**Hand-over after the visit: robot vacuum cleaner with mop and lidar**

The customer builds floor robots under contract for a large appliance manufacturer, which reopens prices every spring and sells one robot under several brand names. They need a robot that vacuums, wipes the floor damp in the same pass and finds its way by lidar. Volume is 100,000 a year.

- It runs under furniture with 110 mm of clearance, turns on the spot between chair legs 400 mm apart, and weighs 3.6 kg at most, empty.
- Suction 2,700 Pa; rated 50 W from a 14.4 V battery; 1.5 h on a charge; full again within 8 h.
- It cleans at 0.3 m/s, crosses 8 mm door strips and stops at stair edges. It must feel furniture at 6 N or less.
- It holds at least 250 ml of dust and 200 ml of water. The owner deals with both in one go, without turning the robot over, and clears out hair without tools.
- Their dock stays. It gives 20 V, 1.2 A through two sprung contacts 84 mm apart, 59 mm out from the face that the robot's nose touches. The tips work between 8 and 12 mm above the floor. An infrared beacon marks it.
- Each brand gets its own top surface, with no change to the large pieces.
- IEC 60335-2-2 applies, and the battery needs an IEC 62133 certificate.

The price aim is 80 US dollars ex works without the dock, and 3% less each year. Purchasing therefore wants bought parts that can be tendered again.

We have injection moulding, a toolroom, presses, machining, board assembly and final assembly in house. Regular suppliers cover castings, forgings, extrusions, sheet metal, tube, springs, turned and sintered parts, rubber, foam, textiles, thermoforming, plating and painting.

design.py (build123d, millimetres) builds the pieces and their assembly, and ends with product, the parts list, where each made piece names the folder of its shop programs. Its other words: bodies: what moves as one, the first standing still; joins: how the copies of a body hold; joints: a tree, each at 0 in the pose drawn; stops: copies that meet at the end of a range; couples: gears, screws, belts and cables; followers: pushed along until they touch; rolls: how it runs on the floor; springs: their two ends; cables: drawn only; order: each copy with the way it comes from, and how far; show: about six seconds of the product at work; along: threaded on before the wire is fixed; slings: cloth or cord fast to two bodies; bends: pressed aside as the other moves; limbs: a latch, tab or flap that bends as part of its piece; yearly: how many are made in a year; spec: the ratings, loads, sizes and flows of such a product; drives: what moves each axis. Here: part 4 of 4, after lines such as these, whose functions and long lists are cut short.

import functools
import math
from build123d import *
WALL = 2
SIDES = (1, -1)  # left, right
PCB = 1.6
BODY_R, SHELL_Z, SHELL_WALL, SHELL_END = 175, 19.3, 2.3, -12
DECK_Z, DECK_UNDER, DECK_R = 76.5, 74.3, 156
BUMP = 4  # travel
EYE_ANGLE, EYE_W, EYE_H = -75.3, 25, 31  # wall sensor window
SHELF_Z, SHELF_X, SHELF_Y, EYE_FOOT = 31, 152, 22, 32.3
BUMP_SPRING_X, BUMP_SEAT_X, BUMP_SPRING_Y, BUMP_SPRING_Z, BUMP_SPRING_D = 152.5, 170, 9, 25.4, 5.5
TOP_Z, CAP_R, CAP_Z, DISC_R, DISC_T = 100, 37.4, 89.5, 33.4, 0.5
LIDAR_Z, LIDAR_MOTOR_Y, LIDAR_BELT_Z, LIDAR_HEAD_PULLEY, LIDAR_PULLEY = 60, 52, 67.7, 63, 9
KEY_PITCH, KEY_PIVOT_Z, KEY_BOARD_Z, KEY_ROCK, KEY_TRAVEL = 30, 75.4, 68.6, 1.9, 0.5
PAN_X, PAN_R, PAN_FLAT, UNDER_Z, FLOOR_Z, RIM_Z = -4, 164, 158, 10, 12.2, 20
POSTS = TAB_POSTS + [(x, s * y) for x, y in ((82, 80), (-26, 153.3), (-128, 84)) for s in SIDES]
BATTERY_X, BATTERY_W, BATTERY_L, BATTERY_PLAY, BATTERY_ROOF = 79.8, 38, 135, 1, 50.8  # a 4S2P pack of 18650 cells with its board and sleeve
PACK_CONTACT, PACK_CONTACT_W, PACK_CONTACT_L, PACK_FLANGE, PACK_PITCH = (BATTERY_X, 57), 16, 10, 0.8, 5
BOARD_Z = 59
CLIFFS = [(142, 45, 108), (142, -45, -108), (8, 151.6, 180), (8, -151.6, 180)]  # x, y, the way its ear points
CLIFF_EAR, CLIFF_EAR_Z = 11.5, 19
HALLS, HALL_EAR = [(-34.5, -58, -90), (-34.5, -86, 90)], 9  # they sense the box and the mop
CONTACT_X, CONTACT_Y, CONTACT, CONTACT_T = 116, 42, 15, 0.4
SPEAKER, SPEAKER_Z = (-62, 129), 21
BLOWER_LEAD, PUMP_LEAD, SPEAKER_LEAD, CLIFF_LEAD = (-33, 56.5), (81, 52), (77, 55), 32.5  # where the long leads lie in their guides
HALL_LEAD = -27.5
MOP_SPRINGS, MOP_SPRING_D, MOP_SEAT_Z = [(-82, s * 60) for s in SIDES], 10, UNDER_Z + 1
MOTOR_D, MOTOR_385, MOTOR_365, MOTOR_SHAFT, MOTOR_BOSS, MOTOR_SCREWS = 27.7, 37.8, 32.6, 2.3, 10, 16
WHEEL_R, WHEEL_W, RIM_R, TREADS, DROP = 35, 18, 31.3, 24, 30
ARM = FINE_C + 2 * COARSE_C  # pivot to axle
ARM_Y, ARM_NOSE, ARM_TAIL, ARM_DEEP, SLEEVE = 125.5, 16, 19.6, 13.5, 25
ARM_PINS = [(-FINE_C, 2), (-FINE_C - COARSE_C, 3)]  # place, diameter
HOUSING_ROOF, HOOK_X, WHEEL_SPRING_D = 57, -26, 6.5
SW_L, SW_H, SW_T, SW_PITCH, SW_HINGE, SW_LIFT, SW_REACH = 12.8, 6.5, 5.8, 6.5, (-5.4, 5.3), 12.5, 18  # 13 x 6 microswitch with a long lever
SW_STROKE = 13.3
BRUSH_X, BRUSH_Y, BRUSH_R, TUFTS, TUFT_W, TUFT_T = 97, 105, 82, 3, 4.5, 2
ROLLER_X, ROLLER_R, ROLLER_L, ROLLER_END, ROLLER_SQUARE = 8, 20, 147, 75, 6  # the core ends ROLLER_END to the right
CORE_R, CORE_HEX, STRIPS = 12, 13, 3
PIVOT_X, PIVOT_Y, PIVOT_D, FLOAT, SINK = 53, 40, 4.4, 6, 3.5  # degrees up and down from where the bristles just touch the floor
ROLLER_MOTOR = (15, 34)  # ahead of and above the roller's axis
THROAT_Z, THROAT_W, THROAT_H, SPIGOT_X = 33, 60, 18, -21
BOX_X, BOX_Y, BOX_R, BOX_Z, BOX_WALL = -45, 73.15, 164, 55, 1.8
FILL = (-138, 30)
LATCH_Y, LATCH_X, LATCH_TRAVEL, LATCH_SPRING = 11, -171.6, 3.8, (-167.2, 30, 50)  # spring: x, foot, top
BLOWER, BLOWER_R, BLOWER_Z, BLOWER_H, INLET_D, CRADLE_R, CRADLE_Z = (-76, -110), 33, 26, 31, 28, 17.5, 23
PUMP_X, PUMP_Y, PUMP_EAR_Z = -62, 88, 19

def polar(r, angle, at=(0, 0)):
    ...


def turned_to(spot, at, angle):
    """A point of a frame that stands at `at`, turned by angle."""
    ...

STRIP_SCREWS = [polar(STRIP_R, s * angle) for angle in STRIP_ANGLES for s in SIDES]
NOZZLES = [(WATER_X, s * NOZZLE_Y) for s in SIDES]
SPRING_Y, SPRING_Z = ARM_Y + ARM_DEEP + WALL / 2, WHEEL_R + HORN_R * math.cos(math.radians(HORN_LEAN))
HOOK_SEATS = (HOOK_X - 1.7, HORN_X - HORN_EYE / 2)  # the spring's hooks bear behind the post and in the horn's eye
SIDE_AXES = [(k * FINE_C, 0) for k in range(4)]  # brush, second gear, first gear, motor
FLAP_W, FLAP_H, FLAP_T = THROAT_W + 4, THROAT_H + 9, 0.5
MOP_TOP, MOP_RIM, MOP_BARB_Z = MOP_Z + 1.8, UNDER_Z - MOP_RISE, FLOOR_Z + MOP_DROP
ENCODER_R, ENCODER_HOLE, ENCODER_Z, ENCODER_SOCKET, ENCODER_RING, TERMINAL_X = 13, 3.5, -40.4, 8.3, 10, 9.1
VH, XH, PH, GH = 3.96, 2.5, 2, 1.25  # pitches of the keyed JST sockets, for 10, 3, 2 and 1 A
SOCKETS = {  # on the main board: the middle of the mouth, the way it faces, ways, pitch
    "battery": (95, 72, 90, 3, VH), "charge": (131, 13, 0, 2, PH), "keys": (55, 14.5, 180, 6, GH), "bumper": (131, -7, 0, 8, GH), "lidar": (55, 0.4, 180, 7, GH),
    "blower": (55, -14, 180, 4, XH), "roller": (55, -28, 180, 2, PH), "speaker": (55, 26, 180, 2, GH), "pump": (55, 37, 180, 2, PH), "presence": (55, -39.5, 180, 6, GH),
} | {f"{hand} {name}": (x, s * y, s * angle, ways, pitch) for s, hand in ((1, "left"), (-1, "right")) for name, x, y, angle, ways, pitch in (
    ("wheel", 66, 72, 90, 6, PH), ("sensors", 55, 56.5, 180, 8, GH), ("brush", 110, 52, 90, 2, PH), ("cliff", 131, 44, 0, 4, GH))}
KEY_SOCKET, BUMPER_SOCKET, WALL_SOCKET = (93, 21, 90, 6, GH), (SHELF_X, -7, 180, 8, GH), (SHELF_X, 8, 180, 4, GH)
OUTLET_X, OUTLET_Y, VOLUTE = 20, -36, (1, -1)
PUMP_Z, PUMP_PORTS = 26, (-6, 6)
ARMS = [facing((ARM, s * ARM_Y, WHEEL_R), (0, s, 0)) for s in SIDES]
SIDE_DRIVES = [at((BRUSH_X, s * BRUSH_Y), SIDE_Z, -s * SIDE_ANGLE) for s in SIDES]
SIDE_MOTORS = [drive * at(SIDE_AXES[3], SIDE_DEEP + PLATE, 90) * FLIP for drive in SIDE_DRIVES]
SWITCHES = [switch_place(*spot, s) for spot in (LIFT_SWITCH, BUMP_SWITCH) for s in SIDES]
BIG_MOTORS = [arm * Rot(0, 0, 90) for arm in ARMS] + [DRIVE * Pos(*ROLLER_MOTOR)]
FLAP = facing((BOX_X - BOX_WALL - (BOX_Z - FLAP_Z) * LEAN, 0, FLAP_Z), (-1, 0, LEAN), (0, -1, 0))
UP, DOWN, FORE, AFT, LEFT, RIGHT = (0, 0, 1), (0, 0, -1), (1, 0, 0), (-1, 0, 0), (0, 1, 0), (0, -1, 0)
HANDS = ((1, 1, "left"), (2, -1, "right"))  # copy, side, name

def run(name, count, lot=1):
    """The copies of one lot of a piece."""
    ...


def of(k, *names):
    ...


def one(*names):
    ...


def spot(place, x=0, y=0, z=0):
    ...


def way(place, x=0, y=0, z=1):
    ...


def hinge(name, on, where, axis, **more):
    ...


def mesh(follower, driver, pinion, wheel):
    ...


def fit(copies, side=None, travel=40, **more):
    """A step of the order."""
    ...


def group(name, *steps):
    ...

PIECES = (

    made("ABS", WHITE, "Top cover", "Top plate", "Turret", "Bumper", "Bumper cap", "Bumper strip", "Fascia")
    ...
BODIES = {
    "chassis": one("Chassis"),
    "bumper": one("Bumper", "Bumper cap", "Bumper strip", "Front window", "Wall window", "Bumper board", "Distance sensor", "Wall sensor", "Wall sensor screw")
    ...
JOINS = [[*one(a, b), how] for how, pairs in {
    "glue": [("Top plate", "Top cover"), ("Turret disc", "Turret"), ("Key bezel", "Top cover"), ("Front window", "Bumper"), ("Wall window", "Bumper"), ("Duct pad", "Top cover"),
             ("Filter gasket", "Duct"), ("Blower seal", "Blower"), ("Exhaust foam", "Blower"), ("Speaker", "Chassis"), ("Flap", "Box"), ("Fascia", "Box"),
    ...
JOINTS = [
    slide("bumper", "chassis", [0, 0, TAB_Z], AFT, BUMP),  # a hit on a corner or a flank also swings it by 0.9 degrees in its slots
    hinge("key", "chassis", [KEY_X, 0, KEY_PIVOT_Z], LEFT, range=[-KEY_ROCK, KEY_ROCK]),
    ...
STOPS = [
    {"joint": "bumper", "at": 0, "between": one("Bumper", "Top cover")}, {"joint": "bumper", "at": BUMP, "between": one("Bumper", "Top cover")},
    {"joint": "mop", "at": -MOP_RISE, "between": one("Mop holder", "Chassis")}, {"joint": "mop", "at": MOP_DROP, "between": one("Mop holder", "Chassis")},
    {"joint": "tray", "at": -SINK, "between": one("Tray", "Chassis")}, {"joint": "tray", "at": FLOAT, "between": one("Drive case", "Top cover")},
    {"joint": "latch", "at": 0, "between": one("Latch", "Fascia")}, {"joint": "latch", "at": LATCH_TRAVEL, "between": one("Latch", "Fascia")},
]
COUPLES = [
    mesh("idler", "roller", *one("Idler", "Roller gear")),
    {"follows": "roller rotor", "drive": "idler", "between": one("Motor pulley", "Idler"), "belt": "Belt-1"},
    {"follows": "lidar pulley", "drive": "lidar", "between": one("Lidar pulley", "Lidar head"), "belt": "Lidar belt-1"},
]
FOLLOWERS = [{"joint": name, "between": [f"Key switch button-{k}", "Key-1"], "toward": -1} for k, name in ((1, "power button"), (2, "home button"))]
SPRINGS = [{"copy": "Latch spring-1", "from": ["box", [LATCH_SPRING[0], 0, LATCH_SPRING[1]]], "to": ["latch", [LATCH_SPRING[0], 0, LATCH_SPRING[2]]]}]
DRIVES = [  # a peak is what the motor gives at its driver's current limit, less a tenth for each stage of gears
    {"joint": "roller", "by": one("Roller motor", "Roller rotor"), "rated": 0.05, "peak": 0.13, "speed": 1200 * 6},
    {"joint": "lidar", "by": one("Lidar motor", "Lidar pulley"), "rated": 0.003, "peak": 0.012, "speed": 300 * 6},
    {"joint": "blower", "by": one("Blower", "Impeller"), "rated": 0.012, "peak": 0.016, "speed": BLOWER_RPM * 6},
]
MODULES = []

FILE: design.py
for k, s, hand in HANDS:
    arm, drive, out, inward = ARMS[k - 1], SIDE_DRIVES[k - 1], (0, s, 0), (0, -s, 0)
    cover, housing = one(f"{hand.title()} arm cover", f"{hand.title()} wheel housing")
    pins, gears, side_pinion, tufts = run("Side pin", 3, k), run("Side gear", 2, k), f"Pinion-{k + 2}", run("Tuft", TUFTS, k)
    BODIES |= {
        f"{hand} arm": of(k, "Arm case", "Wheel motor", "Encoder board", "First pin", "Second pin", "Wheel bearing outer", "Axle bush") + [cover] + run("Arm screw", 4, k) + run("Motor screw", 2, k),
        f"{hand} wheel": of(k, "Axle", "Axle gear", "Wheel bearing inner", "Wheel hub", "Tyre"),
        f"{hand} second gear": of(k, "Second gear"), f"{hand} first gear": of(k, "First gear"), f"{hand} wheel rotor": of(k, "Wheel rotor", "Pinion", "Encoder magnet"),
        f"{hand} brush": of(k, "Side output gear", "Brush core", "Brush hub", "Brush screw") + tufts,
        f"{hand} lower gear": gears[:1], f"{hand} upper gear": gears[1:], f"{hand} brush rotor": [f"Side rotor-{k}", side_pinion],
        f"{hand} lift switch": of(k, "Microswitch lever"), f"{hand} bump switch": of(k + 2, "Microswitch lever"),
    }
    JOINS += [[*of(k, a, b), "press"] for a, b in (
        ("Pinion", "Wheel rotor"), ("Encoder magnet", "Wheel rotor"), ("First pin", "Arm case"), ("Second pin", "Arm case"), ("Wheel bearing outer", "Arm case"),
        ("Axle", "Wheel bearing inner"), ("Axle gear", "Axle"), ("Wheel hub", "Axle"), ("Brush bush", "Side case"))]
    JOINS += [[f"Axle bush-{k}", cover, "press"], [side_pinion, f"Side rotor-{k}", "press"], [*of(k, "Encoder board", "Wheel motor"), "solder"],
              [f"Key switch-{k}", "Key board-1", "solder"], [f"Beacon receiver-{k}", "Bumper board-1", "solder"], [f"Charging plate-{k}", "Chassis-1", "snap"], [*of(k, "Tyre", "Wheel hub"), "overmould"]]
    JOINS += [[pin, f"Side case-{k}", "press"] for pin in pins[1:]] + [[f"Brush hub-{k}", insert, "overmould"] for insert in tufts + [f"Brush core-{k}"]]
    JOINS += [[pin, cover, "press"] for pin in of(k, "First pin", "Second pin")] + [[pin, f"Side lid-{k}", "press"] for pin in pins]
    JOINTS += [
        hinge(f"{hand} arm", "chassis", spot(arm), RIGHT, range=[0, DROP], lifted=True),
        hinge(f"{hand} wheel", f"{hand} arm", spot(arm, -ARM), LEFT), hinge(f"{hand} second gear", f"{hand} arm", spot(arm, ARM_PINS[1][0], z=8), LEFT),
        hinge(f"{hand} first gear", f"{hand} arm", spot(arm, ARM_PINS[0][0], z=8), LEFT), hinge(f"{hand} wheel rotor", f"{hand} arm", spot(arm), LEFT),
        *[hinge(f"{hand} {name}", "chassis", spot(drive, *axis, 6), (0, 0, -s)) for name, axis in zip(("brush", "lower gear", "upper gear", "brush rotor"), SIDE_AXES)],
        *[hinge(f"{hand} {name} switch", "chassis", spot(place, *SW_HINGE, SW_T / 2), way(place, z=-1), range=[0, SW_STROKE])
          for name, place in zip(("lift", "bump"), SWITCHES[k - 1::2])],
    ]
    STOPS += [{"joint": f"{hand} arm", "at": 0, "between": [f"Arm case-{k}", housing]}, {"joint": f"{hand} arm", "at": DROP, "between": [cover, housing]}]
    COUPLES += [
        mesh(f"{hand} second gear", f"{hand} wheel", *of(k, "Second gear", "Axle gear")), mesh(f"{hand} first gear", f"{hand} second gear", *of(k, "First gear", "Second gear")),
        mesh(f"{hand} wheel rotor", f"{hand} first gear", *of(k, "Pinion", "First gear")), mesh(f"{hand} lower gear", f"{hand} brush", gears[0], f"Side output gear-{k}"),
        mesh(f"{hand} upper gear", f"{hand} lower gear", *gears[::-1]), mesh(f"{hand} brush rotor", f"{hand} upper gear", side_pinion, gears[1]),
    ]
    FOLLOWERS += [{"joint": f"{hand} lift switch", "between": [f"Microswitch lever-{k}", cover], "toward": -1},
                  {"joint": f"{hand} bump switch", "between": [f"Microswitch lever-{k + 2}", "Bumper-1"], "toward": -1}]
    SPRINGS += [
        {"copy": f"Wheel spring-{k}", "from": ["chassis", [HOOK_SEATS[0], s * SPRING_Y, SPRING_Z]], "to": [f"{hand} arm", [HOOK_SEATS[1], s * SPRING_Y, SPRING_Z]]},
        {"copy": f"Bumper spring-{k}", "from": ["chassis", [BUMP_SPRING_X, s * BUMP_SPRING_Y, BUMP_SPRING_Z]], "to": ["bumper", [BUMP_SEAT_X, s * BUMP_SPRING_Y, BUMP_SPRING_Z]]},
        {"copy": f"Mop spring-{k}", "from": ["chassis", [*MOP_SPRINGS[k - 1], MOP_SEAT_Z]], "to": ["mop", [*MOP_SPRINGS[k - 1], MOP_TOP]]},
    ]
    DRIVES += [{"joint": f"{hand} wheel", "by": of(k, "Wheel motor", "Wheel rotor"), "rated": 0.3, "peak": 0.75, "speed": 160 * 6},
               {"joint": f"{hand} brush", "by": of(k, "Side motor", "Side rotor"), "rated": 0.06, "peak": 0.2, "speed": 160 * 6}]
    MODULES += [
        group(f"{hand} wheel", fit(f"Wheel hub-{k}"), fit(f"Tyre-{k}", inward)),
        group(f"{hand} cover", fit(cover), fit(f"Axle bush-{k}", out)),
        group(f"{hand} arm", fit(f"Arm case-{k}"), fit(of(k, "Wheel bearing inner", "Wheel bearing outer"), inward), fit(of(k, "First pin", "Second pin"), out),
              fit(of(k, "Wheel motor", "Wheel rotor"), inward, 50), fit(run("Motor screw", 2, k), out), fit(f"Pinion-{k}", out), fit(f"Axle-{k}", out), fit(f"Axle gear-{k}", out),
              fit(f"First gear-{k}", out), fit(f"Second gear-{k}", out), fit(f"@{hand} cover", out), fit(run("Arm screw", 4, k), out),
              fit(f"Encoder board-{k}", inward), fit(f"Encoder magnet-{k}", inward), fit(f"@{hand} wheel", inward, 70)),
        group(f"{hand} housing", fit(housing), *[fit(of(n, "Microswitch", "Microswitch lever"), UP) for n in (k, k + 2)], fit(run("Switch screw", 2, k), UP)),
        group(f"{hand} lid", fit(f"Side lid-{k}"), fit(of(k, "Side motor", "Side rotor"), UP), fit(run("Motor screw", 2, k + 3), DOWN), fit([side_pinion, pins[0]], DOWN)),
        group(f"{hand} side drive", fit(f"Side case-{k}"), fit(f"Brush bush-{k}", UP), fit(pins[1:], UP), fit(f"Side output gear-{k}", UP), fit(gears[0], UP), fit(gears[1], UP),
              fit(f"@{hand} lid", UP), fit(run("Side lid screw", 3, k), UP)),
        group(f"{hand} brush", fit(f"Brush hub-{k}"), fit(tufts + [f"Brush core-{k}"], UP)),
    ]

MODULES += [
    group("caster roller", fit("Caster roller-1"), fit("Caster pin-1", LEFT)),
    group("caster", fit("Caster fork-1"), fit("Caster stem-1", DOWN), fit("@caster roller", DOWN)),
    group("idler", fit("Idler-1"), fit("Idler bush-1", RIGHT), fit("Belt-1", LEFT)),
    group("roller drive", fit("Drive case-1"), fit(one("Drive bearing inner", "Drive bearing outer"), RIGHT), fit("Idler pin-1", RIGHT), fit(one("Roller motor", "Roller rotor"), LEFT),
          fit(run("Motor screw", 2, 3), RIGHT), fit("Roller gear-1", RIGHT), fit("Motor pulley-1", RIGHT), fit("@idler", RIGHT),
          fit("Drive cover-1", RIGHT), fit(run("Drive cover screw", 3), RIGHT)),
    group("tray", fit("Tray-1"), fit("@roller drive", RIGHT, 60), fit(run("Drive case screw", 2), RIGHT), fit("Throat-1", AFT)),
    group("block", fit("Bearing block-1"), fit(one("Idle bearing inner", "Idle bearing outer"), RIGHT)),
    group("roller", fit("Roller core-1"), fit(run("Roller blade", STRIPS) + run("Bristle strip", STRIPS), LEFT, 160), fit("Drive cap-1", RIGHT), fit("Idle cap-1", LEFT),
          fit("Roller pin-1", LEFT), fit("@block", LEFT)),
    group("guard", fit("Guard-1"), fit("Guard lip-1", DOWN)),
    group("bumper", fit("Bumper-1"), fit("Front window-1", FORE), fit("Wall window-1", RIGHT), fit("Bumper strip-1", DOWN), fit(run("Strip screw", len(STRIP_SCREWS)), DOWN),
          fit("Bumper board-1", UP), fit("Distance sensor-1", UP), fit(run("Beacon receiver", 2), UP), fit(run("Bumper board screw", 2), UP), fit("Wall sensor-1", UP), fit("Wall sensor screw-1", UP), fit("Bumper cap-1", UP),
          fit(run("Bumper spring", 2), AFT)),
    group("keys", fit("Key board-1"), *[fit(of(k, "Key switch", "Key switch button"), UP) for k in (1, 2)]),
    group("top", fit("Top cover-1"), fit(one("Lidar base", "Lidar motor", "Lidar pulley", "Lidar belt", "Lidar head"), DOWN, 80), fit(run("Lidar screw", 4), DOWN),
          fit("Turret-1", UP), fit(run("Turret screw", 4), UP), fit("Turret disc-1", UP), fit("@keys", DOWN), fit(run("Key board screw", 2), DOWN), fit("Key-1", UP),
          fit("Key bezel-1", UP), fit("Duct pad-1", DOWN, 60), fit("Duct-1", DOWN, 60), fit(run("Duct screw", 4), DOWN), fit("Filter gasket-1", DOWN), fit("Top plate-1", UP)),
    group("dust lid", fit("Dust lid-1"), fit("Lid seal-1", in_place="opened"), fit("Mesh-1", UP), fit("Filter-1", UP)),
    group("fascia", fit("Fascia-1"), fit("Latch-1", FORE), fit("Latch spring-1", FORE)),
    group("box", fit("Box-1"), fit("Box magnet-1", DOWN), fit("Flap-1", AFT, 30), fit("Valve-1", FORE), fit("Tank lid-1", UP), fit("Fill plug-1", UP), fit("@fascia", AFT), fit("@dust lid", UP)),
    group("water line", fit("Pump-1"), fit(one("Suction tube", "Delivery tube"), FORE, 10), fit(one("Water elbow", "Tee nozzle"), RIGHT, 10), fit("Nozzle tube-1", RIGHT, 10),
          fit("End nozzle-1", RIGHT, 10)),
    group("mop", fit("Mop holder-1"), fit(run("Mop spring", 2) + one("Magnet"), UP), fit(one("Hook tape", "Loop tape"), DOWN), fit("Mop cloth-1", DOWN)),
]
ORDER = MODULES + [
    fit("Chassis-1"), fit("@caster", DOWN), fit("Caster clip-1", AFT, 8), fit(run("Charging plate", 2), DOWN), fit(one("Battery contact") + run("Contact leaf", 3), DOWN, 50),
    fit(run("Cliff sensor", 4) + run("Presence sensor", 2), UP, 60), fit(run("Cliff screw", 4) + run("Presence screw", 2), UP, 60),
    fit("@water line", UP, 60), fit(one("Speaker", "Blower boot"), UP, 60), fit(run("Pump screw", 2) + one("Elbow screw"), UP, 60),
    fit(one("Blower", "Impeller"), UP, 60), fit("Blower seal-1", UP), fit("Exhaust foam-1", RIGHT),
    fit("@tray", UP, 70), fit(run("Pivot cap", 2), UP, 50), fit(run("Pivot cap screw", 2), UP, 50),
    *[fit(f"@{hand} {module}", UP, 70) for module in ("side drive", "arm", "housing") for _, _, hand in HANDS],
    fit(run("Side drive screw", 6), DOWN), fit(run("Housing screw", 6), UP), fit(run("Wheel spring", 2), UP), fit("Main board-1", UP), fit(run("Board screw", 4), UP),
    fit("@bumper", FORE, 190),  # it is held against its springs until the top cover's bosses are in its slots
    fit("@box", AFT, 140),
    fit("@top", UP, 80), fit(run("Cover screw", len(POSTS)), DOWN, 70),
    fit("Battery-1", DOWN, 50), fit("Battery door-1", DOWN), fit(run("Door screw", 4), DOWN), fit("@roller", path=[[0, 5, 0], [0, 0, -45]]), fit("@guard", DOWN),
    fit(run("Felt washer", 2), DOWN), *[fit(f"@{hand} brush", DOWN) for _, _, hand in HANDS], fit(run("Brush screw", 2), DOWN), fit("@mop", DOWN),
]

PLUG_Z, LOOP_Z, PACK_TAB_Z = BOARD_Z + PCB + 2.4, HOUSING_ROOF + WALL + 0.7, BATTERY_ROOF + WALL + 2.3
KEY_LOOP_Z = DECK_UNDER - 4.3
RED, DARK, RIBBON = "red rubber", "black rubber", "grey rubber"
LIFT_WAYS, BUMP_WAYS, FLANK_WAYS = (1, 2), (3, 4), (5, 6, 7, 8)  # of a sensor socket: lift switch, bump switch, flank cliff sensor


def lead(corners, finish=RIBBON, d=1.1, first="chassis", riding=1, last="chassis"):
    """A cable round its corners at 3.3 diameters; its first points ride on the body `first`."""
    corners = [Vector(corner) for corner in corners]
    runs = [(b - a).normalized() for a, b in zip(corners, corners[1:])]
    points = [(corners[0], runs[0])]
    for corner, before, after in zip(corners[1:], runs, runs[1:]):
        back = 3.3 * d * math.tan(math.radians(before.get_angle(after)) / 2)
        points += [(corner - before * back, before), (corner + after * back, after)]
    points.append((corners[-1], runs[-1]))
    return {"d": d, "finish": finish, "through": [[first if n < riding else last, [round(v, 2) for v in p], [round(v, 3) for v in t]] for n, (p, t) in enumerate(points)]}


def loom(corners, shift, **more):
    shift, leads = Vector(shift), []
    for n, finish in zip((-1, 0, 1), (RED, RIBBON, DARK)):
        moved = [Vector(corner) + shift * n for corner in corners]
        for end, inner in ((0, 1), (-1, -2)):  # the ends stay in the faces of their sockets
            along = (moved[inner] - moved[end]).normalized()
            moved[end] -= along * along.dot(shift * n)
        leads.append(lead(moved, finish, **more))
    return leads


def plug(socket, out, aside=0.0, z=PLUG_Z):
    """The last corner before a socket, and its mouth."""
    x, y, angle, _, _ = SOCKETS.get(socket, socket)
    return [(*turned_to((reach, aside), (x, y), angle), z) for reach in (out, 0)]


def sensor_plug(hand, side, number):
    """The same for one way of a sensor socket, whose way 1 lies outboard on the left and inboard on the right."""
    return plug(f"{hand} sensors", 8.5 + side * (number - 3), GH * (number - 4.5))


# Rails: VBAT 14.4 V 10 A from the pack, through its contact block and a slow 10 A fuse; all drives at their limits take 9.4 A, at their ratings 6.3 A from a low pack.
# DOCK 20 V 1.2 A from the plates feeds the logic and a charger (1 A, 16.8 V, with precharge, thermistor and timer), so a flat pack wakes and charges by itself.
# 5 V 2 A from a step-down converter, which the power key or the dock starts and the processor holds on; switched off, the robot takes under 0.1 mA.
# 3.3 V 0.8 A from each of two regulators: one for the processor and the small boards, one for the Linux module that maps and plans. The 12 V motors are pulsed.
# VMOT 14.4 V 10 A for the drives, through a switch that the power key, both wheels dropped, or the watchdog opens without the processor.
# Wheel motors: a DRV8870 bridge each on VMOT, limited to 1.8 A, with two Hall latches on 3.3 V: a loom each.
# Roller motor (limited to 2 A) and side motors (0.5 A): low-side switches with shunts and resettable fuses on VMOT; pump (0.2 A): a plain one on 5 V; a pair of wires each.
# Blower: VMOT 2.4 A, speed and tachometer, its own driver. Lidar: 5 V, serial data and its motor's switch. Speaker: amplifier on 5 V.
# The lidar's six wires end in the robot's only seven-way plug, so that its 5 V can't be swapped with the six-way plugs on 3.3 V.
# Cliff sensors, bump and lift switches, keys, the Hall switches of box and mop, and the bumper's board with distance sensor, wall sensor and dock receivers:
# 3.3 V and the processor's inputs. The looms of keys and lidar lie in loops, so that they are plugged in with the top cover held 150 above the chassis.
CABLES = [
    *[lead([(PACK_CONTACT[0] + k * PACK_PITCH, PACK_CONTACT[1] + 0.25, PACK_TAB_Z), (*plug("battery", 8, -k * VH)[0][:2], PACK_TAB_Z), *plug("battery", 8, -k * VH, PLUG_Z + 2)], finish, 1.6)
      for k, finish in ((-1, RED), (0, "white rubber"), (1, DARK))],
    *[lead([(CONTACT_X, s * (CONTACT_Y - CONTACT / 2 - 0.6), UNDER_Z + 7.5), (CONTACT_X, s * 34, 47), (110, s * 22, 50), (140, 13 + s, 50), *plug("charge", 9, s)], finish)
      for s, finish in ((1, RED), (-1, DARK))],
    *loom([*plug(KEY_SOCKET, 9, z=KEY_BOARD_Z + 3)[::-1], (80, 30, KEY_LOOP_Z), (46, 30, KEY_LOOP_Z), (46, 88, KEY_LOOP_Z), (10, 88, KEY_LOOP_Z), (10, 76, KEY_LOOP_Z - 3),
           (41, 76, KEY_LOOP_Z - 3), *plug("keys", 14)], (GH, GH, 0)),
    *loom([*plug(BUMPER_SOCKET, 10, z=SHELF_Z + 8)[::-1], (142, -7, 50), (153, -7, 53), *plug("bumper", 22)], (0, GH, 0), first="bumper"),
    lead([(*polar(169.3, EYE_ANGLE + 2.7), 34), *[(*polar(169.3, angle), 34) for angle in range(-68, -10, 8)], (146, -24, 44), (144, 8, 48), *plug(WALL_SOCKET, 8, z=SHELF_Z + 8)],
         first="bumper", last="bumper"),
    *loom([(32, 0, LIDAR_Z - 2), *[(x, y, LIDAR_Z - 2) for x, y in ((38, 0), (38, 11), (-18, 11), (-18, 22), (45, 22))], *plug("lidar", 8)], (GH, GH, 0)),
    *[lead([(x, y, CLIFF_EAR_Z + 3), (x, y, 40), *[(HALL_LEAD - 0.6 * s, y1, BLOWER_LEAD[1]) for y1 in (y - 4, -20 + 0.6 * s)], (42 + s, -20 + 0.6 * s, BLOWER_LEAD[1]), *plug("presence", 10 - s, -1.9 * s)])
      for s, (x, y, _) in zip(SIDES, HALLS)],
    *loom([(*polar(BLOWER_R + 0.2, 35, BLOWER), 30), (-43, -87, 30),
           *[(x, y, BLOWER_LEAD[1]) for x, y in ((-43, -87), (BLOWER_LEAD[0], -78), (BLOWER_LEAD[0], -14), (43, -14))], *plug("blower", 9)], (-1.4, 1.4, 0), d=1.4),
    *[lead([spot(BIG_MOTORS[2], s * TERMINAL_X, 0, -MOTOR_385 - 5), (ROLLER_X + ROLLER_MOTOR[0] + s * TERMINAL_X, -26 - 3 * s, 52), (46, -26 - 3 * s, 52), *plug("roller", 9, s)],
           finish, 1.3, "tray") for s, finish in ((1, RED), (-1, DARK))],
    *[lead([(PUMP_X - 47, PUMP_Y + s * 6, PUMP_Z), (PUMP_X - 53, PUMP_Y + s * 6, PUMP_Z), *[(x, PUMP_LEAD[0] + s, PUMP_LEAD[1]) for x in (PUMP_X - 53, 20)],
            (38 + s, 37 + s, 60), *plug("pump", 8, -s)], finish) for s, finish in ((1, RED), (-1, DARK))],
    *[lead([(SPEAKER[0] + 15.5, SPEAKER[1] + 2 * s, SPEAKER_Z + 0.8), *[(x, y, SPEAKER_LEAD[1] + s) for x, y in ((-46.5, SPEAKER[1] + 2 * s), (-46.5, SPEAKER_LEAD[0]), (16, SPEAKER_LEAD[0]))],
            (36, 26 + 0.6 * s, 57 + s), *plug("speaker", 8, -0.6 * s)], finish, 0.9) for s, finish in ((1, RED), (-1, DARK))],
]
for k, s, hand in HANDS:
    front, flank, ribbon = CLIFFS[k - 1], CLIFFS[k + 1], sensor_plug(hand, s, sum(FLANK_WAYS) / len(FLANK_WAYS))
    near, far = sorted((spot(SIDE_MOTORS[k - 1], t * TERMINAL_X, 0, -MOTOR_365 - 3.6) for t in SIDES), key=lambda p: p[0])
    CABLES += [
        *loom([(ARM + ENCODER_SOCKET, s * (ARM_Y + ENCODER_Z - 6.7), WHEEL_R), (ARM + ENCODER_SOCKET, s * 73, WHEEL_R), (ARM + 14, s * 73, 50), (66, s * 83, 54), *plug(f"{hand} wheel", 11)],
              (1.3, 0, 0), d=1.2, first=f"{hand} arm"),
        lead([near, (111, s * 61, near[2]), *plug(f"{hand} brush", 4, -s)], RED),
        lead([far, (121, s * 82, far[2]), (109, s * 74, far[2]), (109, s * 62, far[2]), *plug(f"{hand} brush", 4, s)], DARK),
        lead([(*front[:2], 24), (*front[:2], 50), *plug(f"{hand} cliff", 10)]),
        lead([(*flank[:2], 24), (*flank[:2], LOOP_Z), (CLIFF_LEAD, flank[1], LOOP_Z), (CLIFF_LEAD, s * 106, LOOP_Z), (ribbon[0][0], s * 96, LOOP_Z), *ribbon]),
    ]
    for place, ways in zip(SWITCHES[k - 1::2], (LIFT_WAYS, BUMP_WAYS)):
        for n, (pin, number) in enumerate(zip((-5.08, 0), ways[::s])):
            (x, y, z), (lane, mouth) = spot(place, pin, -5, SW_T / 2), sensor_plug(hand, s, number)
            bends = [(31 - 1.5 * n, y, z), (31 - 1.5 * n, s * (108 - n), z), (lane[0], s * (94 - n), z)] if ways == LIFT_WAYS else [(lane[0], y, z)]
            CABLES.append(lead([(x, y, z), *bends, lane, mouth], DARK, 0.8))

SWEEP = {"lidar": 1080, "roller": 1440, "left brush": 720, "right brush": 720, "blower": 3600}

product = {
    "name": "Lidar robot vacuum and mop",
    "yearly": 100000,
    "pieces": PIECES,
    "bodies": BODIES,
    "joins": JOINS,
    "joints": JOINTS,
    "stops": STOPS,
    "couples": COUPLES,
    "followers": FOLLOWERS,
    "springs": SPRINGS,
    "slings": [["Throat-1", "chassis", "tray"]],
    "bends": [["Throat-1", "Box-1"]],
    "limbs": [{"name": "flap", "of": "Flap-1", "box": [[-FLAP_W, -FLAP_H, -1], [FLAP_W, FLAP_H / 2 - 5, 1]], "at": spot(FLAP, y=FLAP_H / 2 - 5), "axis": LEFT, "range": [0, 60]}],
    "drives": DRIVES,
    "rolls": {"along": FORE, "wheels": [["left wheel", "Tyre-1"], ["right wheel", "Tyre-2"], ["caster roller", "Caster roller-1"]]},
    "cables": CABLES,
    "order": ORDER,
    "show": [
        {"move": {"roll": 300, **SWEEP}, "seconds": 2.5, "steady": True},
        {"move": {"bumper": BUMP, "tray": FLOAT}, "seconds": 0.4},
        {"move": {"roll": 0, "bumper": 0, "tray": 0, **{joint: 2 * turn for joint, turn in SWEEP.items()}}, "seconds": 2.5, "steady": True},
        {"move": {"latch": LATCH_TRAVEL}, "seconds": 0.3},
        {"move": {"box": 100}, "seconds": 0.8},
    ],
    # Dry, the centre of mass lies 15 ahead of the axles; with a full tank it lies 4 ahead, and the sprung mop, or without it the skid, steadies the rear.
    # A wheel carries at least 7.6 N (mop on, tank empty) and its arm leaves the upper stop below 7.1 N, so the ride height holds.
    # It cleans at 0.3 m/s and then stops within 15; the front cliff sensors look 22 ahead of the caster.
    "spec": {"grams": 3200, "size": [2 * BODY_R, None, TOP_Z], "volts": 14.4, "watts": 50, "run_hours": 1.5, "flows": [
        {"of": "air", "bar": 0.027, "in": [SPIGOT_X + 3, 0, THROAT_Z], "out": [BLOWER[0] + OUTLET_X, BLOWER[1] + OUTLET_Y + 3, BLOWER_Z + 18], "open": {"flap": 60}},
        {"of": "water", "bar": 0.2, "in": [*FILL, BOX_Z - 8], "out": [*NOZZLES[1], UNDER_Z + 0.6], "bore": 1},
    ]},
}
